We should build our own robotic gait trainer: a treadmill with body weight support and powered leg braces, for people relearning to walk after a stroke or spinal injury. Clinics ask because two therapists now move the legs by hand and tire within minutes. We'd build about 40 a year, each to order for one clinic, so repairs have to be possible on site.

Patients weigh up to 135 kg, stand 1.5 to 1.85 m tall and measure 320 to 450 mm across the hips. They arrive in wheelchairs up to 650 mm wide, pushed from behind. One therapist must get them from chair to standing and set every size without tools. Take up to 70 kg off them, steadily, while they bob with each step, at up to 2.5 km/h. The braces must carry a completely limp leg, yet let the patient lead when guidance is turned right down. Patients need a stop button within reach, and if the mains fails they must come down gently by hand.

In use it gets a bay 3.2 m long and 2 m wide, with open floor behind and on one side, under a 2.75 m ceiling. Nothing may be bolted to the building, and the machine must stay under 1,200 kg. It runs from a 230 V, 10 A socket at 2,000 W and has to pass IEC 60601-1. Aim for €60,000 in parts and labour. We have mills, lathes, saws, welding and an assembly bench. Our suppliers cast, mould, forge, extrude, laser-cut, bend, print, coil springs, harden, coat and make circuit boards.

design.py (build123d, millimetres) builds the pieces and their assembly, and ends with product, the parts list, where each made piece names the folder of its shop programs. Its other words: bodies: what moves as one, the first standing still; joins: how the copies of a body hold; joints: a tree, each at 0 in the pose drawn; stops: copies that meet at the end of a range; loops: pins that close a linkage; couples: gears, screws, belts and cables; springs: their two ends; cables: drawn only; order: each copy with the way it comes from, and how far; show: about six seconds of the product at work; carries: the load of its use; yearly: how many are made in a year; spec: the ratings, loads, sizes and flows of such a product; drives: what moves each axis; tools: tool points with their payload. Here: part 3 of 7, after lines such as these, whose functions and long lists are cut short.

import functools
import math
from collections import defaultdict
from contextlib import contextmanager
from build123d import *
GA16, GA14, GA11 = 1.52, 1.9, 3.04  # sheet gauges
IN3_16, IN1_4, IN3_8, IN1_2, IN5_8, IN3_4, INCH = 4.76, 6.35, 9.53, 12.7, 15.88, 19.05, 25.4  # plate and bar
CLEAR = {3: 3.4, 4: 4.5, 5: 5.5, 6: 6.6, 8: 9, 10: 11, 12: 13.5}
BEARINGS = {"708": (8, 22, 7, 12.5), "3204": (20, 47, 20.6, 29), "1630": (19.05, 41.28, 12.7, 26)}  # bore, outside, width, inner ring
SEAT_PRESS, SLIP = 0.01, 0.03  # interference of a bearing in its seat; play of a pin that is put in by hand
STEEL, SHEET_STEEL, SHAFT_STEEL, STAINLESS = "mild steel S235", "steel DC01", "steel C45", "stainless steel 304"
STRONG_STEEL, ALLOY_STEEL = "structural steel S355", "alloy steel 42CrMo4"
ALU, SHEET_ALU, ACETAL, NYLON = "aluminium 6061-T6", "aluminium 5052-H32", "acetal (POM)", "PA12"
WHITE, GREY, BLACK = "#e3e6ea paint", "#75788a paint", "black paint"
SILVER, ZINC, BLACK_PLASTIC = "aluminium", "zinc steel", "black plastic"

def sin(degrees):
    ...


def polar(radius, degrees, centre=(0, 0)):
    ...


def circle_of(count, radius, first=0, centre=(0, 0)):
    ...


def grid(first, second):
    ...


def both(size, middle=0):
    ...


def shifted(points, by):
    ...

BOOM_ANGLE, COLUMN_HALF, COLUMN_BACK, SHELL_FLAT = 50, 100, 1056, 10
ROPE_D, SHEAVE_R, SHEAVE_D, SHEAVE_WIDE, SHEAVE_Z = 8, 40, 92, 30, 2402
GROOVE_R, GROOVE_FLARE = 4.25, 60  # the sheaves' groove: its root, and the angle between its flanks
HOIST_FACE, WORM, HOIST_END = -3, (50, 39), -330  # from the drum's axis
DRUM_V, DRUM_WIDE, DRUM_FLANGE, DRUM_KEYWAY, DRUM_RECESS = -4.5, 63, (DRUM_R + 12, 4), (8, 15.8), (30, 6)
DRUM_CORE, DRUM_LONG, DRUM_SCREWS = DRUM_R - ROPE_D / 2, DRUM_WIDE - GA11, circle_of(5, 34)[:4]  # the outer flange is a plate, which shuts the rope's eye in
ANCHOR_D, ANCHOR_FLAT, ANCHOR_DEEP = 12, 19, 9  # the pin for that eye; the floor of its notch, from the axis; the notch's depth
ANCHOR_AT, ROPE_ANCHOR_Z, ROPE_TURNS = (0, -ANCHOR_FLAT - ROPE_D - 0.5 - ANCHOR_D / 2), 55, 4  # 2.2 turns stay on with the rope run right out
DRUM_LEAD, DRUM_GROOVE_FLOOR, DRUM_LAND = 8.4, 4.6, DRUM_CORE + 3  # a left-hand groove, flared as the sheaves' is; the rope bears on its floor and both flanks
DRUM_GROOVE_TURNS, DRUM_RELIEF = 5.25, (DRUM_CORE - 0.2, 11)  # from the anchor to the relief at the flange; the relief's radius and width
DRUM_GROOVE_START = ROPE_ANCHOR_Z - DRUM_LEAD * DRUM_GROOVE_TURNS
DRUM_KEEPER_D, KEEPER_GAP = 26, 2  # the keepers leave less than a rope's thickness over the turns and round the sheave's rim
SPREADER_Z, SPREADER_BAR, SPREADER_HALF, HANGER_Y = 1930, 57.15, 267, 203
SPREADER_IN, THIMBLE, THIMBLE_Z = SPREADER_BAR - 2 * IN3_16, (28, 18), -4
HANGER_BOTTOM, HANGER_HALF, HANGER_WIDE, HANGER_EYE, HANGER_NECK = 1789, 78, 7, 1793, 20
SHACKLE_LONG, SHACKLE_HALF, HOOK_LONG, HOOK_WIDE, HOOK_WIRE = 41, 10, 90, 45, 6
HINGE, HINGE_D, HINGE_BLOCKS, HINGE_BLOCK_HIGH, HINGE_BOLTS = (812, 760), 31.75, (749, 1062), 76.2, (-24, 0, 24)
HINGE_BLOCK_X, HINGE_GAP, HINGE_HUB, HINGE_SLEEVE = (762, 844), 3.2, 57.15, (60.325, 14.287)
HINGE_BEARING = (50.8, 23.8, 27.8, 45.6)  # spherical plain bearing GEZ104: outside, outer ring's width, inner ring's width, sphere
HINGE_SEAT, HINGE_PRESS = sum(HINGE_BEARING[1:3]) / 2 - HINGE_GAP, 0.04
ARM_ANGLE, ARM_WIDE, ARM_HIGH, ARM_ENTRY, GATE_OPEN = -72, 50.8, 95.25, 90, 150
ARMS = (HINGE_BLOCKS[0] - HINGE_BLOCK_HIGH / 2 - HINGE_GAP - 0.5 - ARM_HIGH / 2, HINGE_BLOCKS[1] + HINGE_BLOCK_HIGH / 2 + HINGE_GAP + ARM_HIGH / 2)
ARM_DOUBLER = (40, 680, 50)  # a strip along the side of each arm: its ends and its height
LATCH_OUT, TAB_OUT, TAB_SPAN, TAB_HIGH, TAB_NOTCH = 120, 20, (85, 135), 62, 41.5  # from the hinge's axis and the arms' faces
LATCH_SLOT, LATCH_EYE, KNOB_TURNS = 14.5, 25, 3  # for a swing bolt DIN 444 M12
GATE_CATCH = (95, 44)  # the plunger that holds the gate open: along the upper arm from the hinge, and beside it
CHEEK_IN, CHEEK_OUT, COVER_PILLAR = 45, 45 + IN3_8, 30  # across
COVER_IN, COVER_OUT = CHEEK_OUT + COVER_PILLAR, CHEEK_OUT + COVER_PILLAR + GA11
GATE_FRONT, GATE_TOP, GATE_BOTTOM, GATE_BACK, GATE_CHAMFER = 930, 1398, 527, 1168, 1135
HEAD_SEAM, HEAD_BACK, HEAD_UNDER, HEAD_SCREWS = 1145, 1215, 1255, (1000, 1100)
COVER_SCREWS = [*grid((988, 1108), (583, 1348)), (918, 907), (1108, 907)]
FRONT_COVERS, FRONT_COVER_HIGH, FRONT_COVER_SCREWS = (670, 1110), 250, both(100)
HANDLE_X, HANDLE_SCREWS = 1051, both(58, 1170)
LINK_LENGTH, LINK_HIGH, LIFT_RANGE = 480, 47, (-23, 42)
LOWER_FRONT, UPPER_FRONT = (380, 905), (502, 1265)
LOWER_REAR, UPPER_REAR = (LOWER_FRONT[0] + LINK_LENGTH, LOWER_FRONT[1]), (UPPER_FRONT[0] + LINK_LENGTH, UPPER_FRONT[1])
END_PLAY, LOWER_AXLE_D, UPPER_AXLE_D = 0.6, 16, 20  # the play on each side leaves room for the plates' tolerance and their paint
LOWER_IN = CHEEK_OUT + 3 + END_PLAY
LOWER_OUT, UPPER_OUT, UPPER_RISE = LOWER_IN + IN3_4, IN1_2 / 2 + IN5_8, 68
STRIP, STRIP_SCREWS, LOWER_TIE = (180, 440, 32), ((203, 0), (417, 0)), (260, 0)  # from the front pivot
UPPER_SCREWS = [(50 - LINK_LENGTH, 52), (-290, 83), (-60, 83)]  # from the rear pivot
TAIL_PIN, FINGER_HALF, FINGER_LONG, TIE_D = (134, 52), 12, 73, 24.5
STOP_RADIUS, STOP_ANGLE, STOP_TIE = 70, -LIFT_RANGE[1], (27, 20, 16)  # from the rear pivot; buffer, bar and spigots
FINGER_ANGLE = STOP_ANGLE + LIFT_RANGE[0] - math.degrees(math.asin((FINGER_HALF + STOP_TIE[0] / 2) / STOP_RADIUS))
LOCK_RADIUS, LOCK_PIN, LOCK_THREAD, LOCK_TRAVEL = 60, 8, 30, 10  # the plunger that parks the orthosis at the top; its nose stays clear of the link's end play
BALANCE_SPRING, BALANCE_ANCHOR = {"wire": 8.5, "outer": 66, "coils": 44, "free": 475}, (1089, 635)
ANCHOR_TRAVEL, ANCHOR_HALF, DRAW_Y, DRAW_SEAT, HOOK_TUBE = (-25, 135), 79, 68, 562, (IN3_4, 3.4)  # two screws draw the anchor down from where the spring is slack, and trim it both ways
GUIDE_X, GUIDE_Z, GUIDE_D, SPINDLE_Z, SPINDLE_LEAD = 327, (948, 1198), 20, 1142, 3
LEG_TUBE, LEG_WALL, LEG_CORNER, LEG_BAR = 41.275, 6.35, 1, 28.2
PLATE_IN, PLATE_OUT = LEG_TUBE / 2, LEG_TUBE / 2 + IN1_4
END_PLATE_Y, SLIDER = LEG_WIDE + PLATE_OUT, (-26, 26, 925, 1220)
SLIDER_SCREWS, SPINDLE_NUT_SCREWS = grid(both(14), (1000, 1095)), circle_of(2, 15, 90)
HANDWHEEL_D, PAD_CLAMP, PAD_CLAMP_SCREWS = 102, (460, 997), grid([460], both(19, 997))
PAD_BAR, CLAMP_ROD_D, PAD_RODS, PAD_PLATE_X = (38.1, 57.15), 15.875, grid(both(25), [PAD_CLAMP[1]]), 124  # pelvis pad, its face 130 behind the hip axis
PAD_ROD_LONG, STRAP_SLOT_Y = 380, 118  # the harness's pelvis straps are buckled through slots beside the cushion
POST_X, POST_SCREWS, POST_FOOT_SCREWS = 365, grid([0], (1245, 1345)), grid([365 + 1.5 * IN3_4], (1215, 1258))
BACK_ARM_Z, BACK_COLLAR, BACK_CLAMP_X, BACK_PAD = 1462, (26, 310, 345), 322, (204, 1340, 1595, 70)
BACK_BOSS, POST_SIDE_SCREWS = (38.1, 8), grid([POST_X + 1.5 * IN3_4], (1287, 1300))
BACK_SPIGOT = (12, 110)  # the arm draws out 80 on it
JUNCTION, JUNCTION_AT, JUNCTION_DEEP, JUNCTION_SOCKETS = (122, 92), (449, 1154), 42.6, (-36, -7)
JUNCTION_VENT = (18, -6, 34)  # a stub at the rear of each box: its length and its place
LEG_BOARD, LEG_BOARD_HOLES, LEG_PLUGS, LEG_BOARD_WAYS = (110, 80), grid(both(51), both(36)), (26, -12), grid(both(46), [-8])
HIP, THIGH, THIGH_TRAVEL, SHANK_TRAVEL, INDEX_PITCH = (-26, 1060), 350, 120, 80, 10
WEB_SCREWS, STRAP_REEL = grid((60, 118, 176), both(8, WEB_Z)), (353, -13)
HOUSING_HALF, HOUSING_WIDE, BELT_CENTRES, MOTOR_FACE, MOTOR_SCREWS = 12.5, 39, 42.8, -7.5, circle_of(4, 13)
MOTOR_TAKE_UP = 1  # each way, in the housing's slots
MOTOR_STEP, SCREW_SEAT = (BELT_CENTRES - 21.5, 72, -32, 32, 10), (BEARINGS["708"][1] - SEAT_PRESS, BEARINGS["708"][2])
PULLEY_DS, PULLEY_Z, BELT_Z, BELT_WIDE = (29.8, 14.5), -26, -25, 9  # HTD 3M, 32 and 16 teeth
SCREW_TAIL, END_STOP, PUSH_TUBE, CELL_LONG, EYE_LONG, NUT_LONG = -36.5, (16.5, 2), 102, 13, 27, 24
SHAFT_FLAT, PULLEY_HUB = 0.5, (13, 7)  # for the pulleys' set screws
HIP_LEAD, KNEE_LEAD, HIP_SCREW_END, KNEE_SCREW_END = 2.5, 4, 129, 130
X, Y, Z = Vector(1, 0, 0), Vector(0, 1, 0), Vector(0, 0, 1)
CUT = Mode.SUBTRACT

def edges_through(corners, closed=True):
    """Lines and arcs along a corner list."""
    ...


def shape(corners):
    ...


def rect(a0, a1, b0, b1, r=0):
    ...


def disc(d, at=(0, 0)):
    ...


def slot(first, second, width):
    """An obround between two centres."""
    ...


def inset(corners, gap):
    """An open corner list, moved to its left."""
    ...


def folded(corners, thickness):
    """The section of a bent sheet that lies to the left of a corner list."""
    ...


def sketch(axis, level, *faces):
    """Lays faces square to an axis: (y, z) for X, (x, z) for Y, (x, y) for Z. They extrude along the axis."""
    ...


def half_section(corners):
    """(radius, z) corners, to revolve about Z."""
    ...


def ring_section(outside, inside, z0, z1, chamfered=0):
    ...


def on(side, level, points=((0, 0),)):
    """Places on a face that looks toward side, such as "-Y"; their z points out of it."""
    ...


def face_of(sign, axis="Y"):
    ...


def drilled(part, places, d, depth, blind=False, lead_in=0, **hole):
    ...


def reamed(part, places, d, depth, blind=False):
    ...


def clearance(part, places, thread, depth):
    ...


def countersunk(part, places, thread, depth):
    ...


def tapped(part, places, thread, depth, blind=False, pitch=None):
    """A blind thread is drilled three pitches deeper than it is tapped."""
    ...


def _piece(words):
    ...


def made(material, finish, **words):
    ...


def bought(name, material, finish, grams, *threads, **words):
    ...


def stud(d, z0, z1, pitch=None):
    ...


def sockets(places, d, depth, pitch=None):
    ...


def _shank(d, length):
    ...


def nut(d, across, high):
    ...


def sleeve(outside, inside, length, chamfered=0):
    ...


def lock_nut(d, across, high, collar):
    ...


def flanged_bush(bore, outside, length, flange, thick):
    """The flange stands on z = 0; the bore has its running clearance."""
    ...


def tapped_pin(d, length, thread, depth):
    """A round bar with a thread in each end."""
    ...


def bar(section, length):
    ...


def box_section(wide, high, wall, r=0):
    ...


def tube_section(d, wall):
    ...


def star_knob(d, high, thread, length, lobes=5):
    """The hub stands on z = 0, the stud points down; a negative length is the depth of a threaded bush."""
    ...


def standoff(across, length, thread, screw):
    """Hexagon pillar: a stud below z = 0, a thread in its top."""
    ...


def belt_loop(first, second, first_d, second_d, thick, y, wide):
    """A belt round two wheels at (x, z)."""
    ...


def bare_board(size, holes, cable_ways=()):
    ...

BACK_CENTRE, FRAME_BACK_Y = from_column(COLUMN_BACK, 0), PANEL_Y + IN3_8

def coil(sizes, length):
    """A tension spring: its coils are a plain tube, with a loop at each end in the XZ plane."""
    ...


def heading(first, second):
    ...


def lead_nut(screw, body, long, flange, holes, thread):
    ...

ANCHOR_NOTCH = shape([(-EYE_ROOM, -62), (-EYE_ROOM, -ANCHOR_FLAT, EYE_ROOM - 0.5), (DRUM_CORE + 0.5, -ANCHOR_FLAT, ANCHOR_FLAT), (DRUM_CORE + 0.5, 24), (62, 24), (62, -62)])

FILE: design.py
@made(ALU, SILVER)
def make_rope_drum():
    """The rope's spliced eye lies round a pin, in a notch at the barrel's end; it leaves over the notch's round lip. The groove lays the turns side by side."""
    (flange, thick), recess, floor = DRUM_FLANGE, DRUM_RECESS[0] / 2, DRUM_WIDE - DRUM_RECESS[1]
    top = DRUM_LAND + 0.2
    root, mouth = DRUM_GROOVE_FLOOR / 2, DRUM_GROOVE_FLOOR / 2 + (top - DRUM_CORE) * math.tan(math.radians(GROOVE_FLARE / 2))
    with BuildPart() as one_turn:
        with BuildLine():
            Helix(DRUM_LEAD, DRUM_LEAD, DRUM_CORE, lefthand=True)
        sweep(half_section([(DRUM_CORE, -root), (top, -mouth), (top, mouth), (DRUM_CORE, root)]), is_frenet=True)
    with BuildPart() as part:
        revolve(half_section([(12.5, 0), (flange, 0, -0.5), (flange, thick), (DRUM_LAND, thick), (DRUM_LAND, DRUM_LONG), (recess, DRUM_LONG, -0.5), (recess, floor), (12.5, floor)]))
        extrude(sketch("Z", DRUM_LONG - ANCHOR_DEEP, ANCHOR_NOTCH), ANCHOR_DEEP, mode=CUT)
        reamed(part, on("+Z", DRUM_LONG - ANCHOR_DEEP, [ANCHOR_AT]), ANCHOR_D, 20, blind=True)
        tapped(part, on("+Z", DRUM_LONG, DRUM_SCREWS), 4, 11, blind=True)
        extrude(sketch("Z", 0, rect(0, DRUM_KEYWAY[1], *both(DRUM_KEYWAY[0] / 2))), DRUM_WIDE, mode=CUT)  # keyway
        revolve(ring_section(2 * flange, 2 * DRUM_RELIEF[0], thick, thick + DRUM_RELIEF[1]), mode=CUT)
        for k in range(math.ceil((DRUM_LONG + mouth - DRUM_GROOVE_START) / DRUM_LEAD)):
            add(Pos(0, 0, DRUM_GROOVE_START + k * DRUM_LEAD) * Rot(0, 0, 360 * DRUM_GROOVE_TURNS) * one_turn.part, mode=CUT)
    return part.part


@made(SHEET_STEEL, ZINC)
def make_drum_flange():
    """It shuts the anchor pin into its blind hole, and the rope's eye onto the pin."""
    with BuildPart() as part:
        extrude(sketch("Z", DRUM_LONG, disc(2 * DRUM_FLANGE[0])), GA11)
        drilled(part, on("+Z", DRUM_WIDE), DRUM_RECESS[0], GA11)
        countersunk(part, on("+Z", DRUM_WIDE, DRUM_SCREWS), 4, GA11)
    return part.part


@made(ALU, SILVER)
def make_drum_keeper():
    """It stands on the gearbox and reaches between the drum's flanges, so that slack turns can neither lift nor cross."""
    r, foot, low, top = DRUM_KEEPER_D / 2, DRUM_V - HOIST_FACE, DRUM_FLANGE[1] + 1, DRUM_LONG - 1
    with BuildPart() as part:
        revolve(half_section([(0, foot), (6, foot), (6, low), (r, low, -1), (r, top, -1), (0, top)]))
        countersunk(part, on("+Z", top), 6, top - foot)
    return part.part


RELEASE_NAME = "pull cable with red knob 40, bush M12, travel 16, sheath 5, 450 long"


@bought(RELEASE_NAME, "brass", "chrome", 26, stud(12, 0, -24))
def make_release_bush():
    with BuildPart() as part:
        extrude(sketch("Z", 0, shape(circle_of(6, 11))), 6)
        revolve(half_section([*_shank(12, 24), (6, 0), (0, 0)]))
        drilled(part, on("+Z", 6), 6.06, 30)
    return part.part


@bought(RELEASE_NAME, "PA6", "#b01818 plastic", 30)
def make_release_knob():
    """Emergency lowering: while it is pulled, the hoist's brake is off and the patient sinks at 80 mm/s, with or without power."""
    with BuildPart() as part:
        revolve(half_section([(0, -24), (3, -24), (3, 6), (7, 6), (7, 26, 5), (20, 30, 2), (20, 40, 4), (0, 42)]))
    return part.part


@made(STAINLESS, "#6f7378 paint")
def make_end_cap():
    """Closes an axle's end, under a countersunk screw."""
    with BuildPart() as part:
        revolve(ring_section(29, 0, 0, 6, 0.8))
        countersunk(part, on("+Z", 6), 8, 6)
    return part.part


# ======== Spreader
@made(STRONG_STEEL, BLACK)
def make_spreader_bar():
    half = SPREADER_BAR / 2
    with BuildPart() as part:
        extrude(sketch("Y", -SPREADER_HALF, box_section(SPREADER_BAR, SPREADER_BAR, IN3_16, 6)), 2 * SPREADER_HALF)
        drilled(part, on("+Z", half), 24, IN3_16)
        countersunk(part, on("+X", half, [(0, THIMBLE_Z)]) + on("-X", -half, [(0, THIMBLE_Z)]), 6, IN3_16)
    return part.part


@made(STAINLESS, "stainless steel")
def make_rope_thimble():
    """It is put through the rope's spliced eye, drawn into the bar with it, and screwed between the bar's walls."""
    (d, seat), end, groove = THIMBLE, SPREADER_IN / 2 - 0.1, ROPE_D / 2
    with BuildPart() as part:
        revolve(half_section([(0, -end), (d / 2, -end, -0.5), (d / 2, -groove), (seat / 2, -groove, groove), (seat / 2, groove, groove), (d / 2, groove), (d / 2, end, -0.5), (0, end)]))
        tapped(part, on("+Z", end) + on("-Z", -end), 6, 13, blind=True)
    return part.part


@bought("square tube plug 57 x 57", "HDPE", BLACK_PLASTIC, 14)
def make_spreader_plug():
    with BuildPart() as part:
        extrude(sketch("Z", 0, rect(*both(SPREADER_BAR / 2), *both(SPREADER_BAR / 2), 6)), 4)
        extrude(sketch("Z", -14, box_section(SPREADER_IN, SPREADER_IN, 2, 3)), 14)
    return part.part


@made(STRONG_STEEL, BLACK)
def make_hanger():
    top, low, eyes, neck = SPREADER_Z - SPREADER_BAR / 2, HANGER_BOTTOM, grid(both(HANGER_HALF), [HANGER_EYE]), HANGER_NECK / 2
    with BuildPart() as part:
        extrude(sketch("Y", -IN1_2 / 2, shape([(-HANGER_HALF, low), (HANGER_HALF, low), (HANGER_HALF, low + 10), (neck, top), (-neck, top), (-HANGER_HALF, low + 10)]), *(disc(17, at) for at in eyes)), IN1_2)
        extrude(sketch("Y", -IN1_2 / 2, shape([(-HANGER_HALF + 6, low + HANGER_WIDE, 3), (HANGER_HALF - 6, low + HANGER_WIDE, 3), (0, top - 2, 4)])), IN1_2, mode=CUT)
        clearance(part, on("+Y", IN1_2 / 2, eyes), 6, IN1_2)
    return part.part


def bent_wire(corners, closed):
    path = Wire(edges_through(corners, closed))
    return sweep(Plane(path @ 0, z_dir=path % 0) * disc(HOOK_WIRE), path)


@bought("D shackle 6, long, one eye tapped M6, 10 kN", "steel", BLACK, 28, *sockets(on("+X", SHACKLE_HALF + 4), 6, SHACKLE_HALF + 4 - IN1_2 / 2))
def make_shackle():
    """Its pin lies on the x axis."""
    half, jaw = SHACKLE_HALF, IN1_2 / 2
    with BuildPart() as part:
        bent_wire([(-half, -4), (-half, -SHACKLE_LONG, half), (half, -SHACKLE_LONG, half), (half, -4)], closed=False)
        extrude(sketch("X", jaw, disc(13)) + sketch("X", -half - 4, disc(13)), half + 4 - jaw)
        drilled(part, on("+X", half + 4), 6, half + 4)
        clearance(part, on("-X", -half - 4), 6, half + 4)
    return part.part


@bought("carabiner 90 x 45, EN 362, 12 kN", "stainless steel", "stainless steel", 47)
def make_snap_hook():
    """The middle of the wire at its narrow end lies on the origin."""
    low = HOOK_WIRE - HOOK_LONG
    with BuildPart() as part:
        bent_wire([(-9.5, 0, 9), (-HOOK_WIDE / 2 + 1.5, low, 17), (HOOK_WIDE / 2 - 1.5, low, 17), (9.5, 0, 9)], closed=True)
    return part.part


# ======== Gate
ARM_END = (HINGE[1] - CHEEK_OUT) / -sin(ARM_ANGLE)
ARM_FRAME = Pos(*HINGE) * Rot(0, 0, ARM_ANGLE)
LATCH_AT, LATCH_BACK = (HINGE[0], HINGE[1] - LATCH_OUT), LATCH_EYE / 2 + 1
LATCH_ROOM = slot((HINGE[1] - TAB_SPAN[1] - 10, 0), (LATCH_AT[1] + LATCH_BACK, 0), LATCH_SLOT)
LATCH_OPEN = round(90 + math.degrees(math.atan2(LATCH_BACK, TAB_SPAN[1] - LATCH_OUT) - math.asin(6 / math.hypot(LATCH_BACK, TAB_SPAN[1] - LATCH_OUT))), 1)
LIFT_STOP, LIFT_LOCK = polar(STOP_RADIUS, STOP_ANGLE, UPPER_REAR), polar(LOCK_RADIUS, 90 - LIFT_RANGE[1], UPPER_REAR)
GATE_TIES = [(960, 600), (960, 820), (960, 1080)]
HINGE_BOLT_SEAT, HINGE_BOLT_BORE = BACK_CENTRE[0] + COLUMN_HALF + 50, 18


@made(STEEL, WHITE)
def make_hinge_block():
    """The gate's tab is drawn against its long nose when shut, and meets its short one when open. There the catch's pin drops into the upper block; the lower one's hole stays empty."""
    half, (front, rear), (x, y) = HINGE_BLOCK_HIGH / 2, HINGE_BLOCK_X, HINGE
    open_stop = [polar(along, GATE_OPEN - 90, polar(TAB_OUT + IN1_2, GATE_OPEN, HINGE)) for along in (68, 112)]
    plan = [(front, y - TAB_SPAN[1], 3), (x + TAB_OUT, y - TAB_SPAN[1], 3), (x + TAB_OUT, y - 74, 10), (rear, y - 62, 8), (rear, y + 63, 8), (*open_stop[0], 10), (*open_stop[1], 3), (front, open_stop[1][1], 3)]
    with BuildPart() as part:
        extrude(sketch("Z", -half, shape(plan)), HINGE_BLOCK_HIGH)
        extrude(sketch("Z", -half, disc(2 * COLUMN_HALF, BACK_CENTRE)), HINGE_BLOCK_HIGH, mode=CUT)
        extrude(sketch("X", HINGE_BOLT_SEAT, *(disc(HINGE_BOLT_BORE, (BACK_CENTRE[1], z)) for z in HINGE_BOLTS)), 20, mode=CUT)
        extrude(sketch("X", x - LATCH_BACK, LATCH_ROOM), LATCH_BACK + TAB_OUT, mode=CUT)
        for way in (-1, 1):  # a seat at each end, so that it serves above and below
            seat, mouth, floor = (HINGE_BEARING[0] - HINGE_PRESS) / 2, way * half, way * (half - HINGE_SEAT)
            revolve(Pos(x, y) * half_section([(0, mouth), (seat + 0.3, mouth), (seat, mouth - way * 0.3), (seat, floor), (0, floor)])[0], Axis((x, y, 0), Z), mode=CUT)
        drilled(part, on("+Z", half, [HINGE]), 45, HINGE_BLOCK_HIGH)
        reamed(part, on("+Z", half, [LATCH_AT]), 12, 62, blind=True)
        drilled(part, [Pos(*HINGE) * Rot(0, 0, ARM_ANGLE + GATE_OPEN) * place for place in on("+Z", half, [GATE_CATCH])], 10, 9, blind=True, lead_in=1)
        clearance(part, on("+X", HINGE_BOLT_SEAT, grid([BACK_CENTRE[1]], HINGE_BOLTS)), 10, 51)
    return part.part


HINGE_BEARING_NAME = "spherical plain bearing GEZ104, 1 1/4 x 2 inch, sealed and lined, tilts 6 degrees"

@bought(HINGE_BEARING_NAME, "bearing steel", "blackened steel", 105)
def make_hinge_race():
    """One in each block: they take up the blocks' misalignment on the welded column."""
    outside, wide, _, sphere = HINGE_BEARING
    with BuildPart() as part:
        revolve(ring_section(outside, 0, *both(wide / 2), 0.5))
        Sphere(sphere / 2 + 0.06, mode=CUT)
    return part.part


@bought(HINGE_BEARING_NAME, "bearing steel", "steel", 125)
def make_hinge_ball():
    _, _, wide, sphere = HINGE_BEARING
    with BuildPart() as part:
        Sphere(sphere / 2)
        revolve(ring_section(2 * sphere, HINGE_D + SLIP, *both(wide / 2)), mode=Mode.INTERSECT)
    return part.part


@made(ALU, WHITE)
def make_hinge_sleeve():
    """Covers the shaft between the blocks."""
    long = HINGE_BLOCKS[1] - HINGE_BLOCKS[0] - HINGE_BLOCK_HIGH - 0.5
    with BuildPart() as part:
        extrude(sketch("Z", 0, tube_section(*HINGE_SLEEVE)), long)
        drilled(part, on("+Z", long), 33, long)
    return part.part


@made("hardened shaft steel", "steel")
def make_hinge_shaft():
    with BuildPart() as part:
        extrude(sketch("Z", ARMS[0] - ARM_HIGH / 2, disc(HINGE_D)), ARMS[1] - ARMS[0] + ARM_HIGH)
        tapped(part, [Rot(0, 0, ARM_ANGLE) * place for place in on("+Y", HINGE_D / 2, grid([0], ARMS))], 10, 20, blind=True)
    return part.part


@made(STEEL, WHITE)
def make_arm_hub():
    with BuildPart() as part:
        extrude(sketch("Z", -ARM_HIGH / 2, rect(*both(HINGE_HUB / 2), *both(HINGE_HUB / 2), 3)), ARM_HIGH)
        drilled(part, on("+Z", ARM_HIGH / 2), 32, ARM_HIGH)
        clearance(part, on("+Y", HINGE_HUB / 2), 10, 14.5)
    return part.part


@made(STEEL, WHITE)
def make_gate_arm():
    with BuildPart() as part:
        extrude(sketch("X", HINGE_HUB / 2, box_section(ARM_WIDE, ARM_HIGH, IN3_16, 6)), ARM_END)
        split(bisect_by=Plane(ARM_FRAME.inverse() * on("+Y", CHEEK_OUT)[0]))
        drilled(part, on("+Z", ARM_HIGH / 2, [(ARM_ENTRY, 0)]), 24, IN3_16)  # cable entry
    return part.part


@made(SHEET_STEEL, WHITE)
def make_arm_doubler():
    start, end, high = ARM_DOUBLER
    with BuildPart() as part:
        extrude(sketch("Y", -ARM_WIDE / 2 - GA11, rect(start, end, *both(high / 2), 3)), GA11)
    return part.part


@made(STEEL, WHITE)
def make_lock_tab():
    """Stands on an arm; the swing bolt falls into its notch."""
    near, far = (-reach for reach in TAB_SPAN)
    with BuildPart() as part:
        extrude(sketch("X", -IN1_2 / 2, shape([(far, 0), (near, 0), (near, TAB_HIGH, 6), (far, TAB_HIGH, 3)])), IN1_2)
        extrude(sketch("X", -IN1_2 / 2, slot((far - 10, TAB_NOTCH), (-LATCH_OUT - (LATCH_SLOT - 12.2) / 2, TAB_NOTCH), LATCH_SLOT)), IN1_2, mode=CUT)
    return part.part


@made(STEEL, WHITE)
def make_catch_plate():
    """Stands out from the upper arm's side, and bears the plunger that holds the gate open."""
    (x, y), r, top = GATE_CATCH, 14, LOCK_THREAD - ARM_HIGH / 2
    with BuildPart() as part:
        extrude(sketch("Z", top - IN3_8, shape([(x - r, ARM_WIDE / 2), (x + r, ARM_WIDE / 2), (x + r, y + r, r), (x - r, y + r, r)])), IN3_8)
        tapped(part, on("+Z", top, [GATE_CATCH]), 16, IN3_8, pitch=1.5)
    return part.part


def gate_cheek(sign):
    front, (x, z), (anchor_x, anchor_z) = GATE_FRONT + GA11, LOWER_REAR, BALANCE_ANCHOR
    plan = [(front, 545), (1130, 555, 10), (1130, GATE_TOP - 6), (front, GATE_TOP - 6), (front, z + 48, 10), (x - 22, z + 20, 18), (x - 22, z - 20, 18), (front, z - 60, 10)]
    outside = functools.partial(on, face_of(sign), sign * CHEEK_OUT)
    with BuildPart() as part:
        extrude(sketch("Y", sign * CHEEK_IN, shape(plan)), sign * IN3_8)
        ways = [slot(*((anchor_x, anchor_z + end) for end in ANCHOR_TRAVEL), IN3_4 + 0.6), rect(*both(IN3_4 / 2 + 0.3, anchor_x), DRAW_SEAT - 0.6, DRAW_SEAT + IN3_4)]
        extrude(sketch("Y", sign * CHEEK_IN, *ways), sign * IN3_8, mode=CUT)
        drilled(part, outside([(polar(ARM_END, ARM_ANGLE, HINGE)[0] - 2, ARMS[1])]), 30, IN3_8)  # cable way
        reamed(part, outside([LOWER_REAR]), LOWER_AXLE_D + 0.02, IN3_8)
        reamed(part, outside([UPPER_REAR]), UPPER_AXLE_D + 0.02, IN3_8)
        reamed(part, outside([LIFT_STOP]), STOP_TIE[2], IN3_8)
        clearance(part, outside(GATE_TIES), 8, IN3_8)
        if sign > 0:
            tapped(part, outside([LIFT_LOCK]), 16, IN3_8, pitch=1.5)
        tapped(part, outside(COVER_SCREWS), 8, IN3_8)
        tapped(part, on("+Z", GATE_TOP - 6, grid(HEAD_SCREWS, [sign * (CHEEK_IN + IN3_8 / 2)])), 5, 12, blind=True)
        tapped(part, on("-X", front, [(sign * (CHEEK_IN + IN3_8 / 2), z + up) for z in FRONT_COVERS for up in FRONT_COVER_SCREWS]), 4, 10, blind=True)
    return part.part


@made(STEEL, WHITE)
def make_near_cheek():
    return gate_cheek(-1)


@made(STEEL, WHITE)
def make_far_cheek():
    return gate_cheek(1)


@made(ALU, SILVER)
def make_tie_bar():
    return tapped_pin(TIE_D, 2 * CHEEK_IN, 8, 18)


@made(ALLOY_STEEL, "blackened steel")
def make_stop_tie():
    """Its spigots sit in both cheeks, so that it bears a patient who sags into the orthosis."""
    _, d, spigot = STOP_TIE
    half = [(0, CHEEK_OUT - 0.5), ((spigot - SLIP) / 2, CHEEK_OUT - 0.5, -0.5), ((spigot - SLIP) / 2, CHEEK_IN), (d / 2, CHEEK_IN, -0.3)]
    with BuildPart() as part:
        revolve(half_section([*((r, -z, *rest) for r, z, *rest in half), *half[::-1]]))
        tapped(part, on("+Z", CHEEK_OUT - 0.5) + on("-Z", 0.5 - CHEEK_OUT), 8, 18, blind=True)
    return part.part


@bought("polyurethane buffer sleeve 27 x 20 x 60, 95 Shore A", "rubber", "#8a2f1c rubber", 19)
def make_lift_buffer():
    return sleeve(STOP_TIE[0], STOP_TIE[1] - 0.3, 60)


LOCK_NAME = f"index plunger M16x1.5, thread {LOCK_THREAD} long, pin {LOCK_PIN}, travel {LOCK_TRAVEL}, with rest position and long neck"


@bought(LOCK_NAME, "steel", ZINC, 60, stud(16, 0, -LOCK_THREAD, 1.5))
def make_lift_lock_body():
    with BuildPart() as part:
        extrude(sketch("Z", 0, shape(circle_of(6, 11))), COVER_PILLAR + 8)
        revolve(half_section([*_shank(16, LOCK_THREAD), (8, 0), (0, 0)]))
        drilled(part, on("+Z", COVER_PILLAR + 8), LOCK_PIN + 0.06, COVER_PILLAR + 8 + LOCK_THREAD)
    return part.part


@bought(LOCK_NAME, "PA6", BLACK_PLASTIC, 45)
def make_lift_lock_knob():
    """It is drawn back, in its rest position."""
    r, hub = LOCK_PIN / 2, COVER_PILLAR + 8 + LOCK_TRAVEL
    with BuildPart() as part:
        revolve(half_section([(0, -LOCK_THREAD), (r, -LOCK_THREAD, -0.5), (r, hub), (9, hub), (9, hub + 12, 4), (15, hub + 17, 2), (15, hub + 25, 3), (0, hub + 27)]))
    return part.part


NEAR_COVER_PLAN = [(815, -COVER_OUT), (GATE_CHAMFER + 3, -COVER_OUT, 2 * GA11), (GATE_BACK, -52, 2 * GA11), (GATE_BACK, -0.3)]
FAR_COVER_PLAN = [(x, -y, *r) for x, y, *r in NEAR_COVER_PLAN[::-1]]


def gate_cover(sign):
    z = LOWER_REAR[1]
    outline = [(GATE_FRONT, GATE_TOP), (GATE_FRONT, z + 55, 6), (862, z + 43, 20), (826, z + 18, 10), (826, z - 18, 10), (GATE_FRONT, z - 82, 6), (GATE_FRONT, GATE_BOTTOM, 3),
               (GATE_CHAMFER - 6, 553), (GATE_BACK + 1, 553), (GATE_BACK + 1, HEAD_UNDER - 0.5), (GATE_CHAMFER - 6, HEAD_UNDER - 0.5), (GATE_CHAMFER - 6, GATE_TOP)]
    outside = functools.partial(on, face_of(sign), sign * COVER_OUT)
    with BuildPart() as part:
        extrude(sketch("Z", GATE_BOTTOM, folded(FAR_COVER_PLAN if sign > 0 else NEAR_COVER_PLAN, GA11)), GATE_TOP - GATE_BOTTOM)
        extrude(sketch("Y", 0, shape(outline)), COVER_OUT + 1, both=True, mode=Mode.INTERSECT)
        if sign > 0:
            extrude(sketch("Y", COVER_IN - 1, *(rect(GATE_FRONT - 9, 1063, *both(ARM_HIGH / 2 + 4, z), 5) for z in ARMS)), 5, mode=CUT)
            drilled(part, outside([LIFT_LOCK]), 24, GA11)
        else:
            clearance(part, outside(grid([HANDLE_X], HANDLE_SCREWS)), 6, GA11)
        clearance(part, outside(COVER_SCREWS), 8, GA11)
    return part.part


@made(SHEET_STEEL, WHITE)
def make_near_gate_cover():
    return gate_cover(-1)


@made(SHEET_STEEL, WHITE)
def make_far_gate_cover():
    return gate_cover(1)


@made(SHEET_STEEL, WHITE)
def make_gate_front_cover():
    with BuildPart() as part:
        extrude(sketch("X", GATE_FRONT, rect(*both(COVER_IN - 0.5), *both(FRONT_COVER_HIGH / 2), 2)), GA11)
        countersunk(part, on("-X", GATE_FRONT, grid(both(CHEEK_IN + IN3_8 / 2), FRONT_COVER_SCREWS)), 4, GA11)
    return part.part


@made(NYLON, WHITE)
def make_gate_head():
    seam = GATE_CHAMFER - 5.7
    plan = [(seam, -COVER_OUT), (HEAD_BACK, -COVER_OUT, HEAD_BACK - HEAD_SEAM), (HEAD_BACK, COVER_OUT, HEAD_BACK - HEAD_SEAM), (seam, COVER_OUT)]
    with BuildPart() as part:
        extrude(sketch("Z", HEAD_UNDER, shape(plan)), GATE_TOP - HEAD_UNDER)
        extrude(sketch("Z", HEAD_UNDER + 3, shape(inset(plan, 3))), GATE_TOP - HEAD_UNDER - 9, mode=CUT)
        extrude(sketch("Z", HEAD_UNDER, shape([(seam, -COVER_IN), (GATE_CHAMFER, -COVER_IN), (GATE_BACK - 3, -52), (GATE_BACK - 3, 52), (GATE_CHAMFER, COVER_IN), (seam, COVER_IN)])), 3, mode=CUT)
        extrude(sketch("Z", GATE_TOP - 6, rect(GATE_FRONT, seam, *both(COVER_IN - 0.3))), 6)
        extrude(sketch("Z", GATE_TOP - 6, rect(GATE_FRONT - 9, 986, *both(UPPER_OUT + 4), 6)), 6, mode=CUT)
        countersunk(part, on("+Z", GATE_TOP, grid(HEAD_SCREWS, both(CHEEK_IN + IN3_8 / 2))), 5, 6)
    return part.part


@bought("bridge handle 116, M6 inserts", "PA6", BLACK_PLASTIC, 70, *sockets(on("-Z", 0, grid([0], both(58))), 6, 12))
def make_gate_handle():
    with BuildPart() as part:
        extrude(sketch("X", -14, folded([(68, 0), (68, 44, 24), (-68, 44, 24), (-68, 0)], 18)), 28)
        fillet(part.edges().group_by(Axis.X)[0].filter_by(lambda e: e.center().Z > 1) + part.edges().group_by(Axis.X)[-1].filter_by(lambda e: e.center().Z > 1), 3)
        drilled(part, on("-Z", 0, grid([0], both(58))), 6, 12)
    return part.part


@bought("hexagon standoff M8 x 30, male and female", "steel", ZINC, 28, stud(8, 0, -9), *sockets(on("+Z", 30), 8, 21))
def make_cover_pillar():
    return standoff(13, COVER_PILLAR, 8, 9)


@bought("large washer ISO 7093 M8", "steel", "#c9ccd2 paint", 6)
def make_cover_washer():
    return sleeve(24, 8.4, 2)


@bought("swing bolt DIN 444 B M12 x 50, 8.8", "steel", ZINC, 70, stud(12, 20, 50))
def make_swing_bolt():
    with BuildPart() as part:
        extrude(sketch("Y", -7, disc(LATCH_EYE)), 14)
        revolve(half_section([(0, 8), (6, 8), (6, 50, -1), (0, 50)]))
        drilled(part, on("+Y", 7), 12.06, 14)
    return part.part


@bought("five-lobed hand knob 63 x 35, M12 steel bush 22 deep", "PA6", "#17171f plastic", 75, *sockets(on("-Z", 0), 12, 22))
def make_locking_knob():
    return star_knob(63, 35, 12, -22)


# ======== Parallelogram
@made(ALU, WHITE)
def make_lower_link():
    ends = [(0, 0), (LINK_LENGTH, 0)]
    with BuildPart() as part:
        extrude(sketch("Y", -IN3_4 / 2, slot(*ends, LINK_HIGH)), IN3_4)
        reamed(part, on("-Y", -IN3_4 / 2, ends), 22, IN3_4)
        countersunk(part, on("-Y", -IN3_4 / 2, [LOWER_TIE]), 8, IN3_4)
        tapped(part, on("-Y", -IN3_4 / 2, STRIP_SCREWS), 5, IN3_4)
    return part.part


@made(ALU, WHITE)
def make_link_tie():
    return tapped_pin(31, 2 * LOWER_IN, 8, 20)


@made(ACETAL, BLACK_PLASTIC)
def make_bumper_strip():
    with BuildPart() as part:
        extrude(sketch("Y", -6, rect(*STRIP[:2], *both(STRIP[2] / 2), 2)), 6)
        countersunk(part, on("-Y", -6, STRIP_SCREWS), 5, 6)
    return part.part


UPPER_TOP, UPPER_UNDER = UPPER_RISE + LINK_HIGH / 2, UPPER_RISE - LINK_HIGH / 2
UPPER_KNEE = (58 - LINK_LENGTH, UPPER_TOP, 25)


def upper_link_cheek(sign):
    """About the rear pivot. Its finger meets the stop tie at the bottom of the travel, its tail at the top."""
    finger = lambda along, across: polar(across, FINGER_ANGLE + 90, polar(along, FINGER_ANGLE))
    (pin_x, pin_z), under = TAIL_PIN, STOP_TIE[0] / 2
    plan = [(-LINK_LENGTH - 32, 0, 20), (-LINK_LENGTH, -32, 20), (76 - LINK_LENGTH, UPPER_UNDER, 12), (-24, UPPER_UNDER, 12), (-24, -16, 14), (*finger(FINGER_LONG, 1), 4),
            (*finger(FINGER_LONG, FINGER_HALF), 3), (*finger(36, FINGER_HALF), 10), (47, under, 14), (STOP_RADIUS + 6, under, 5),
            (pin_x - 49, pin_z - 5, 8), (pin_x + 15, pin_z - 17, 13), (pin_x + 15, pin_z + 13, 13), (40, UPPER_TOP, 60), UPPER_KNEE]
    outside = functools.partial(on, face_of(sign), sign * UPPER_OUT)
    with BuildPart() as part:
        extrude(sketch("Y", sign * IN1_2 / 2, shape(plan)), sign * IN5_8)
        reamed(part, outside([(0, 0), (-LINK_LENGTH, 0)]), 24, IN5_8)
        if sign > 0:
            drilled(part, outside([(0, LOCK_RADIUS)]), LOCK_PIN + 0.3, IN5_8, lead_in=0.5)
        drilled(part, outside([TAIL_PIN]), 12.2, IN5_8)
        (countersunk if sign < 0 else tapped)(part, outside(UPPER_SCREWS), 6, IN5_8)
    return part.part


@made(ALU, WHITE)
def make_near_upper_link():
    return upper_link_cheek(-1)


@made(ALU, WHITE)
def make_far_upper_link():
    return upper_link_cheek(1)


@made(ALU, WHITE)
def make_upper_link_core():
    """Roofs the cable channel between the two cheeks."""
    back = [(40, UPPER_TOP), UPPER_KNEE, (14 - LINK_LENGTH, 47)]
    with BuildPart() as part:
        extrude(sketch("Y", -IN1_2 / 2, shape([*back, (42 - LINK_LENGTH, 30, 4), (78 - LINK_LENGTH, UPPER_TOP - 19, 12), (40, UPPER_TOP - 19)])), IN1_2)
        clearance(part, on("-Y", -IN1_2 / 2, UPPER_SCREWS), 6, IN1_2)
    return part.part


@made(STAINLESS, "stainless steel")
def make_lower_axle():
    return tapped_pin(LOWER_AXLE_D, 2 * (LOWER_OUT + END_PLAY), 8, 18)


@made(ALLOY_STEEL, "blackened steel")
def make_upper_axle():
    return tapped_pin(UPPER_AXLE_D, 2 * CHEEK_OUT + 0.1, 8, 18)


@bought("sintered flanged bush 20 x 24 x 16", "sintered bronze", "bronze", 22)
def make_link_bush():
    return flanged_bush(UPPER_AXLE_D, 24, 16, 30, 3)


@made(ACETAL, "white plastic")
def make_axle_spacer():
    return sleeve(30, UPPER_AXLE_D + 0.2, CHEEK_IN - UPPER_OUT - 3 - END_PLAY, 0.3)


TAIL_AT = (UPPER_REAR[0] + TAIL_PIN[0], UPPER_REAR[1] + TAIL_PIN[1])
BALANCE_HOOKS = [polar(way * (HOOK_TUBE[0] + BALANCE_SPRING["wire"] + 0.3) / 2, heading(BALANCE_ANCHOR, TAIL_AT), at) for way, at in ((-1, BALANCE_ANCHOR), (1, TAIL_AT))]
BALANCE_SPRING_LONG = round(math.dist(*BALANCE_HOOKS), 1)


@made(SHAFT_STEEL, ZINC)
def make_anchor_bar():
    """The spring is hooked on it at the top of its slots, with the orthosis locked up. Its screws then tension the spring, and trim the balance."""
    with BuildPart() as part:
        extrude(sketch("Y", -ANCHOR_HALF, disc(IN3_4)), 2 * ANCHOR_HALF)
        tapped(part, on("+Z", IN3_4 / 2, grid([0], both(DRAW_Y))), 10, IN3_4)
    return part.part


@made(STEEL, WHITE)
def make_draw_seat():
    with BuildPart() as part:
        extrude(sketch("Y", -ANCHOR_HALF, rect(*both(IN3_4 / 2), 0, IN3_4)), 2 * ANCHOR_HALF)
        clearance(part, on("+Z", IN3_4, grid([0], both(DRAW_Y))), 10, IN3_4)
    return part.part


@_piece({"bought": "ISO4032 M10"})
def make_draw_nut():
    return nut(10, 16, 8.4)


@made(STAINLESS, "stainless steel")
def make_tail_tube():
    return bar(tube_section(*HOOK_TUBE), IN1_2)


@made("spring steel", "blackened steel")
def make_balance_spring():
    return coil(BALANCE_SPRING, BALANCE_SPRING_LONG)


# ======== Pelvis
@made(ALU, "#d9dadd paint")
def make_carrier_plate():
    (lx, lz), (ux, uz), front = LOWER_FRONT, UPPER_FRONT, GUIDE_X - 22
    plan = [(front, 926, 16), (lx - 24, 926, 6), (lx - 20, lz - 21, 18), (lx + 14, lz - 21, 18), (510, 975, 20), (514, 1105, 20), (514, uz - 40, 20), (ux + 20, uz - 15, 20), (ux + 20, uz + 19, 18), (ux - 30, uz + 19, 20),
            (ux - 45, uz + 12, 20), (POST_X - 2, uz + 12, 3), (POST_X - 2, 1220, 6), (front, 1220, 16)]
    face = functools.partial(on, "-Y", -IN3_8 / 2)
    with BuildPart() as part:
        extrude(sketch("Y", -IN3_8 / 2, shape(plan)), IN3_8)
        drilled(part, face([JUNCTION_AT]), 24, IN3_8)  # cable way
        reamed(part, face([LOWER_FRONT]), LOWER_AXLE_D + 0.02, IN3_8)
        reamed(part, face([UPPER_FRONT]), UPPER_AXLE_D + 0.02, IN3_8)
        reamed(part, face(grid([GUIDE_X], GUIDE_Z)), GUIDE_D + 0.02, IN3_8)
        clearance(part, face([PAD_CLAMP]), 12, IN3_8)
        clearance(part, face(PAD_CLAMP_SCREWS + POST_FOOT_SCREWS), 6, IN3_8)
        tapped(part, face(shifted(LEG_BOARD_HOLES, JUNCTION_AT)), 3, IN3_8)
        tapped(part, on("-X", front, grid([0], GUIDE_Z)), 5, 12.5)
    return part.part


@made(ALU, SILVER)
def make_pad_clamp():
    x, z = PAD_CLAMP
    with BuildPart() as part:
        extrude(sketch("Y", -CHEEK_IN, rect(*both(PAD_BAR[0] / 2, x), *both(PAD_BAR[1] / 2, z))), 2 * CHEEK_IN)
        reamed(part, on("-X", x - PAD_BAR[0] / 2, PAD_RODS), 16, PAD_BAR[0])
        drilled(part, on("+Y", CHEEK_IN, [PAD_CLAMP]), 10.3, 2 * CHEEK_IN)
        for sign in (-1, 1):
            tapped(part, on(face_of(sign), sign * CHEEK_IN, [PAD_CLAMP]), 12, 17)
            tapped(part, on(face_of(sign), sign * CHEEK_IN, PAD_CLAMP_SCREWS), 6, 14, blind=True)
    return part.part


@made(STAINLESS, "stainless steel")
def make_pad_rod():
    with BuildPart() as part:
        extrude(sketch("Z", -PAD_ROD_LONG, disc(CLAMP_ROD_D)), PAD_ROD_LONG)
        tapped(part, on("+Z", 0), 6, 14, blind=True)
    return part.part


@made(ALU, BLACK)
def make_pad_plate():
    with BuildPart() as part:
        extrude(sketch("X", PAD_PLATE_X, rect(*both(STRAP_SLOT_Y + 12), 975, 1085, 20)), IN1_4)
        extrude(sketch("X", PAD_PLATE_X, *(slot((y, 1005), (y, 1055), 7) for y in both(STRAP_SLOT_Y))), IN1_4, mode=CUT)
        countersunk(part, on("-X", PAD_PLATE_X, PAD_RODS), 6, IN1_4)
    return part.part


@made("foam", "black rubber")
def make_pad_cushion():
    with BuildPart() as part:
        extrude(sketch("X", PAD_PLATE_X - 20, rect(*both(110), 975, 1085, 20)), 20)
    return part.part


def handwheel(thread=0, length=0):
    """Two spokes and a round rim; the hub stands on z = 0."""
    r = HANDWHEEL_D / 2
    with BuildPart() as part:
        revolve(half_section([(0, 0), (13, 0), (15, 20), (r - 22, 22), (r - 20, 18, 3), (r, 18, 8), (r, 38, 8), (r - 20, 38, 3), (r - 22, 31), (0, 31)]))
        extrude(sketch("Z", 0, *(shape([(-22, way * 16, 1.5), (22, way * 16, 1.5), (0, way * 27, 20)]) for way in (-1, 1))), 38, mode=CUT)
        if thread:
            revolve(half_section([*_shank(thread, length), (thread / 2, 0), (0, 0)]))
            drilled(part, on("+Z", 31), 10, 2)
        else:
            drilled(part, on("-Z", 0), 10.02, 31)
            drilled(part, on("+X", 15, [(0, 9)]), 5, 12)
    return part.part


PAD_STUD = 92 - PAD_RODS[1][0] - CLAMP_ROD_D / 2


@bought("two-spoke handwheel 100, stud M12", "PA6", BLACK_PLASTIC, 190, stud(12, 0, -PAD_STUD))
def make_clamp_handwheel():
    return handwheel(12, PAD_STUD)


@bought("two-spoke handwheel 100, bore 10, tapped for a set screw", "PA6", BLACK_PLASTIC, 140, *sockets(on("+X", 13.5, [(0, 9)]), 5, 8.5))
def make_width_handwheel():
    return handwheel()


@made(ALU, SILVER)
def make_back_post_foot():
    x = POST_X + IN3_4
    with BuildPart() as part:
        half = [(CHEEK_IN, 1203), (CHEEK_IN, 1275), (20, 1275, 8), (20, 1380, 4)]
        extrude(sketch("X", x, shape([*half, *((-c[0], *c[1:]) for c in half[::-1])])), IN3_4)
        tapped(part, on("-X", x, POST_SCREWS), 8, IN3_4)
        for sign in (-1, 1):
            tapped(part, on(face_of(sign), sign * CHEEK_IN, POST_FOOT_SCREWS), 6, 14, blind=True)
            tapped(part, on(face_of(sign), sign * 20, POST_SIDE_SCREWS), 4, 10, blind=True)
    return part.part


@made(ALU, "#d9dadd paint")
def make_back_post():
    with BuildPart() as part:
        extrude(sketch("X", POST_X, rect(*both(25), 1215, 1540, 4)), IN3_4)
        extrude(sketch("X", POST_X, slot((0, 1410), (0, 1515), 14)), IN3_4, mode=CUT)
        countersunk(part, on("-X", POST_X, POST_SCREWS), 8, IN3_4)
    return part.part


@made(STAINLESS, "stainless steel")
def make_back_spigot():
    (d, _, rear), (spigot, long) = BACK_COLLAR, BACK_SPIGOT
    foot = POST_X - rear
    with BuildPart() as part:
        revolve(half_section([(0, 0), (d / 2, 0, -0.8), (d / 2, foot, -0.8), (spigot / 2, foot), (spigot / 2, foot + long, -0.8), (0, foot + long)]))
        tapped(part, on("-Z", 0), 10, 14, blind=True)
    return part.part


@made(ALU, SILVER)
def make_back_arm():
    """It slides on the spigot; z runs forward from its collar."""
    (d, front, rear), (spigot, long) = BACK_COLLAR, BACK_SPIGOT
    collar, end = rear - front, rear - BACK_PAD[0] - IN1_4 - BACK_BOSS[1]
    with BuildPart() as part:
        revolve(half_section([(0, 0), (d / 2, 0, -0.8), (d / 2, collar, -0.8), (8.5, collar), (8.5, end, -0.5), (0, end)]))
        drilled(part, on("-Z", 0), spigot + 0.2, long + 1, blind=True)
        tapped(part, on("+Z", end), 6, 14)
        tapped(part, on("+X", d / 2, [(0, rear - BACK_CLAMP_X)]), 5, 8)
    return part.part


@made(ALU, "#2a2a2c paint")
def make_back_pad():
    x, z0, z1, wide = BACK_PAD
    with BuildPart() as part:
        extrude(sketch("X", x, rect(*both(wide / 2), z0, z1, 10)), IN1_4)
        countersunk(part, on("-X", x, [(0, BACK_ARM_Z)]), 6, IN1_4)
    return part.part


@made(ALU, "#2a2a2c paint")
def make_back_boss():
    """Spreads the arm's load on the pad."""
    return sleeve(BACK_BOSS[0], CLEAR[6], BACK_BOSS[1], 0.8)


@bought("wing knob 48, stud M10 x 32", "PA6", BLACK_PLASTIC, 45, stud(10, 0, -32))
def make_wing_knob():
    with BuildPart() as part:
        revolve(half_section([*_shank(10, 32), (5, 0), (10, 0), (11, 20), (9, 36, 6), (0, 36)]))
        extrude(sketch("Y", -5, shape([(-8, 8), (8, 8), (26, 30, 8), (22, 47, 8), (-22, 47, 8), (-26, 30, 8)])), 10)
    return part.part


@bought("tall thumb screw 15 x 46, M5 x 9", "PA6", BLACK_PLASTIC, 14, stud(5, 0, -9))
def make_thumb_screw():
    with BuildPart() as part:
        revolve(half_section([*_shank(5, 9), (2.5, 0), (7.5, 0, -1), (7.5, 46, 3), (0, 46)]))
    return part.part


@bought("hardened linear shaft 20 h6 x 674, both ends tapped M8", "hardened shaft steel", "steel", 1635, *sockets(on("+Z", END_PLATE_Y) + on("-Z", -END_PLATE_Y), 8, 20))
def make_guide_shaft():
    with BuildPart() as part:
        revolve(ring_section(GUIDE_D, 0, -END_PLATE_Y, END_PLATE_Y, 0.8))
        drilled(part, on("+Z", END_PLATE_Y) + on("-Z", -END_PLATE_Y), 8, 20)
    return part.part


@bought("clamp collar 20 x 40 x 15, with its screw", "steel", "blackened steel", 100)
def make_stop_collar():
    return sleeve(40, GUIDE_D, 15, 0.5)


@bought("sintered flanged bush 20 x 26 x 15", "sintered bronze", "bronze", 28)
def make_bush_20():
    return flanged_bush(GUIDE_D, 26, 15, 32, 3)


@made(ALU, SILVER)
def make_slider():
    with BuildPart() as part:
        extrude(sketch("Y", -PLATE_IN, rect(*SLIDER, 6)), LEG_TUBE)
        reamed(part, on("+Y", PLATE_IN, grid([0], GUIDE_Z)), 26, LEG_TUBE)
        drilled(part, on("+Y", PLATE_IN, [(0, SPINDLE_Z)]), 20.5, LEG_TUBE)
        tapped(part, on("+Y", PLATE_IN, shifted(SPINDLE_NUT_SCREWS, (0, SPINDLE_Z))), 4, 12, blind=True)
        tapped(part, on("+Y", PLATE_IN, SLIDER_SCREWS), 6, LEG_TUBE)
        tapped(part, on("-Z", SLIDER[2]), 8, 11)
        tapped(part, [place for side, x in zip(("-X", "+X"), SLIDER) for place in on(side, x, [(0, HIP[1] + STRAP_REEL[1])])], 5, 8, blind=True)  # for a strap reel, on either leg
    return part.part


@made(ALU, "#d9dadd paint")
def make_end_plate():
    face = functools.partial(on, "-Y", -IN3_8 / 2)
    with BuildPart() as part:
        extrude(sketch("Y", -IN3_8 / 2, rect(*both(27), SLIDER[2] - 4, SLIDER[3], 10)), IN3_8)
        reamed(part, face([(0, SPINDLE_Z)]), 12, IN3_8)
        countersunk(part, face(grid([0], GUIDE_Z)), 8, IN3_8)
    return part.part


SPINDLE_NAME = "lead screw Tr12x3, thread 170 long, end machined, with flanged bronze nut"


@bought(SPINDLE_NAME, "stainless steel", "stainless steel", 170)
def make_width_spindle():
    """z = 0 is the inner face of the end plate."""
    with BuildPart() as part:
        revolve(half_section([(0, -175), (6, -175, -1), (6, -4), (9, -4), (9, -1.05), (5, -1.05), (5, IN3_8 + 31, -0.5), (0, IN3_8 + 31)]))
    return part.part


@bought(SPINDLE_NAME, "bronze", "bronze", 70)
def make_width_nut():
    return lead_nut(12, 20, 20, 38, SPINDLE_NUT_SCREWS, 4)


BALL_STUD = GUIDE_Z[0] - GUIDE_D / 2 - 885


@bought("ball knob 42 on a stem, M8", "bakelite", BLACK_PLASTIC, 70, stud(8, -BALL_STUD + 16, -BALL_STUD))
def make_ball_knob():
    with BuildPart() as part:
        Sphere(21)
        revolve(half_section([*_shank(8, BALL_STUD), (4, 16 - BALL_STUD), (5.5, 16 - BALL_STUD), (5.5, -10), (0, -10)]))
    return part.part


def junction_box(sign):
    wide, high = JUNCTION
    with BuildPart() as part:
        extrude(sketch("Z", 0, rect(*both(wide / 2), *both(high / 2), 3)), JUNCTION_DEEP + 2)
        extrude(sketch("Z", 0, rect(*both(wide / 2 - 3), *both(high / 2 - 3), 1)), JUNCTION_DEEP - 1, mode=CUT)
        extrude(sketch("X", -sign * wide / 2, disc(8, JUNCTION_VENT[1:])), -sign * JUNCTION_VENT[0])
        drilled(part, on(face_of(-sign, "X"), -sign * (wide / 2 + JUNCTION_VENT[0]), [JUNCTION_VENT[1:]]), 3, JUNCTION_VENT[0] + 3)  # breather
        drilled(part, on("-Y", -high / 2, [(-sign * x, 29) for x in JUNCTION_SOCKETS]), 12.2, 3)
        countersunk(part, on("+Z", JUNCTION_DEEP + 2, LEG_BOARD_HOLES), 3, 3)
    return part.part


@made(NYLON, "#333432 paint")
def make_near_junction_box():
    return junction_box(-1)


@made(NYLON, "#333432 paint")
def make_far_junction_box():
    return junction_box(1)


@made("FR4", "green plastic")
def make_leg_board():
    return bare_board(LEG_BOARD, LEG_BOARD_HOLES, LEG_BOARD_WAYS)


@bought("hexagon standoff M3 x 30, male and female", "brass", "brass", 6, stud(3, 0, -6), *sockets(on("+Z", 30), 3, 21))
def make_box_pillar():
    return standoff(5.5, 30, 3, 6)


def circular_connector():
    with BuildPart() as part:
        revolve(half_section([(0, -10), (6, -10, -0.6), (6, 0), (9, 0), (9, 4), (7.5, 4), (7.5, 7), (9.5, 7, -0.6), (9.5, 20, -0.6), (8, 20), (6, 33), (0, 33)]))
    return part.part


@bought("circular power connector M12, L-coded, 4 poles, 63 V 16 A, panel socket with plug", "brass", "#cfd0c4 plastic", 40, stud(12, 0, -10, 1))
def make_motor_connector():
    return circular_connector()


@bought("circular connector M12, A-coded, 17 poles, 30 V 1.5 A, panel socket with plug", "brass", "#cfd0c4 plastic", 40, stud(12, 0, -10, 1))
def make_sensor_connector():
    return circular_connector()


@_piece({"bought": "ISO4035 M12x1"})
def make_connector_nut():
    return nut(12, 18, 6)


# ======== Actuator, the same at all four joints but for the screw's lead
def take_up_slot(at, width):
    return slot(*grid(both(MOTOR_TAKE_UP, BELT_CENTRES + at[0]), [at[1]]), width)


PILOT_SLOT, MOTOR_SLOTS = take_up_slot((0, 0), 15.2), [take_up_slot(at, CLEAR[3]) for at in MOTOR_SCREWS]


@made(ALU, SILVER)
def make_actuator_housing():
    """The motor is drawn back in its slots with 130 N, which tensions the belt, and is clamped there by its four screws."""
    half, (seat, wide) = HOUSING_WIDE / 2, SCREW_SEAT
    with BuildPart() as part:
        extrude(sketch("Z", -HOUSING_HALF, shape([(-16, -half, 5), (BELT_CENTRES + half, -half, 12), (BELT_CENTRES + half, half, 12), (-16, half, 5)])), 2 * HOUSING_HALF)
        extrude(sketch("Z", MOTOR_FACE, rect(*MOTOR_STEP)), 30, mode=CUT)
        for way in (-1, 1):
            mouth, floor = way * HOUSING_HALF, way * (HOUSING_HALF - wide)
            revolve(half_section([(0, mouth), (seat / 2 + 0.3, mouth), (seat / 2, mouth - way * 0.3), (seat / 2, floor), (0, floor)]), mode=CUT)
        extrude(sketch("Z", -HOUSING_HALF, PILOT_SLOT, *MOTOR_SLOTS), HOUSING_HALF + MOTOR_FACE, mode=CUT)
        drilled(part, on("+Z", HOUSING_HALF - wide), 19, 2 * (HOUSING_HALF - wide))
        reamed(part, on("+Y", half) + on("-Y", -half), 10, 11.5)
    return part.part


@made(STAINLESS, "stainless steel")
def make_bearing_spacer():
    return sleeve(12, 8.1, 2 * (HOUSING_HALF - BEARINGS["708"][2]))


MOTOR_NAME = "brushed DC servo motor 40 x 71, 48 V 150 W, 0.187 N m, 7590 rpm, 12000 rpm at most, with encoder of 32 lines"


@bought(MOTOR_NAME, "steel", "#2b2b2e paint", 510, *sockets(on("-Z", 0, MOTOR_SCREWS), 3, 6))
def make_servo_motor():
    with BuildPart() as part:
        revolve(half_section([(3.05, -2), (7.5, -2), (7.5, 0), (20, 0, -0.5), (20, 71, -0.5), (15, 71), (15, 88, -1), (0, 88), (0, 60), (3.05, 60)]))
        drilled(part, on("-Z", 0, MOTOR_SCREWS), 3, 6)
    return part.part


@bought(MOTOR_NAME, "steel", "steel", 18)
def make_servo_rotor():
    with BuildPart() as part:
        revolve(ring_section(6, 0, -26, 59.9, 0.3))
        extrude(sketch("Z", -26, rect(-3, 3, 3 - SHAFT_FLAT, 4)), 15, mode=CUT)
    return part.part


def between_teeth(radius):
    """The place of the screw pulley's set screw, which sinks below the teeth."""
    return on("+Y", radius, [(0, BELT_Z + BELT_WIDE / 2)])


def on_hub(radius, x=0):
    """The place of the motor pulley's set screw, beside the belt."""
    return on("+Y", radius, [(x, PULLEY_Z - PULLEY_HUB[1] / 2)])


@bought("timing pulley HTD 3M, 32 teeth, 9 mm belt, bore 8, tapped M3", "aluminium", SILVER, 22, *sockets(between_teeth(PULLEY_DS[0] / 2), 3, PULLEY_DS[0] / 2 - 4))
def make_screw_pulley():
    """It has no flanges, so that the belt slides on."""
    r, top = PULLEY_DS[0] / 2, BELT_Z + BELT_WIDE + 1
    with BuildPart() as part:
        revolve(half_section([(4, PULLEY_Z), (r, PULLEY_Z, -0.5), (r, top), (6, top), (6, -HOUSING_HALF), (4, -HOUSING_HALF)]))
        drilled(part, between_teeth(r), 3, r)
    return part.part


@bought("timing pulley HTD 3M, 16 teeth, 9 mm belt, bore 6, hub tapped M3", "steel", "steel", 17, *sockets(on_hub(PULLEY_HUB[0] / 2), 3, PULLEY_HUB[0] / 2 - 3))
def make_motor_pulley():
    r, top, hub, end = PULLEY_DS[1] / 2, BELT_Z + BELT_WIDE + 0.2, PULLEY_HUB[0] / 2, PULLEY_Z - PULLEY_HUB[1]
    with BuildPart() as part:
        revolve(half_section([(3, end), (hub, end, -0.3), (hub, PULLEY_Z), (r + 2.2, PULLEY_Z), (r + 2.2, BELT_Z - 0.2), (r, BELT_Z - 0.2), (r, top), (r + 2.2, top), (r + 2.2, top + 0.8), (3, top + 0.8)]))
        drilled(part, on_hub(hub), 3, hub)
    return part.part


@bought("timing belt HTD 3M, 9 wide, endless, 159 long", "rubber", "black rubber", 4, flexible=True)
def make_timing_belt():
    return belt_loop((0, 0), (BELT_CENTRES, 0), *PULLEY_DS, 1.3, 0, BELT_WIDE)

def ball_screw(end):
    """The disc on its end only keeps the nut on; the joint's own stops come first."""
    stop, under = END_STOP[0] / 2, end - END_STOP[1]
    with BuildPart() as part:
        revolve(half_section([(0, SCREW_TAIL), (4, SCREW_TAIL, -0.5), (4, HOUSING_HALF), (6, HOUSING_HALF), (6, under), (stop, under), (stop, end, -0.5), (0, end)]))
        extrude(sketch("Z", BELT_Z + 1, rect(-4, 4, 4 - SHAFT_FLAT, 5)), BELT_WIDE - 2, mode=CUT)
    return part.part


def ball_nut():
    """Its threaded nose stands on z = 0."""
    with BuildPart() as part:
        revolve(half_section([(6.05, -NUT_LONG), (11.5, -NUT_LONG, -0.5), (11.5, 0), (9, 0), (9, 7, -0.5), (6.05, 7)]))
        extrude(sketch("Z", -8, *(rect(-12, 12, *both(1.5, y)) for y in both(12))), 8, mode=CUT)
    return part.part


HIP_SCREW_NAME, KNEE_SCREW_NAME = (f"ball screw 12 x {lead}, {end - SCREW_TAIL} long, ends machined, with end disc, nut with wipers, spanner flats and nose M18x1, 4.9 kN"
                                   for lead, end in ((HIP_LEAD, HIP_SCREW_END), (KNEE_LEAD, KNEE_SCREW_END)))


@bought(HIP_SCREW_NAME, "bearing steel", "steel", 110, stud(8, PULLEY_Z + 1, SCREW_TAIL, 1))
def make_hip_ball_screw():
    return ball_screw(HIP_SCREW_END)


@bought(HIP_SCREW_NAME, "bearing steel", "steel", 60, stud(18, 0, 7, 1))
def make_hip_ball_nut():
    return ball_nut()


@bought(KNEE_SCREW_NAME, "bearing steel", "steel", 110, stud(8, PULLEY_Z + 1, SCREW_TAIL, 1))
def make_knee_ball_screw():
    return ball_screw(KNEE_SCREW_END)


@bought(KNEE_SCREW_NAME, "bearing steel", "steel", 60, stud(18, 0, 7, 1))
def make_knee_ball_nut():
    return ball_nut()


@_piece({"bought": "ISO10511 M8x1"})
def make_screw_nut():
    return lock_nut(8, 13, 6.8, 2.4)
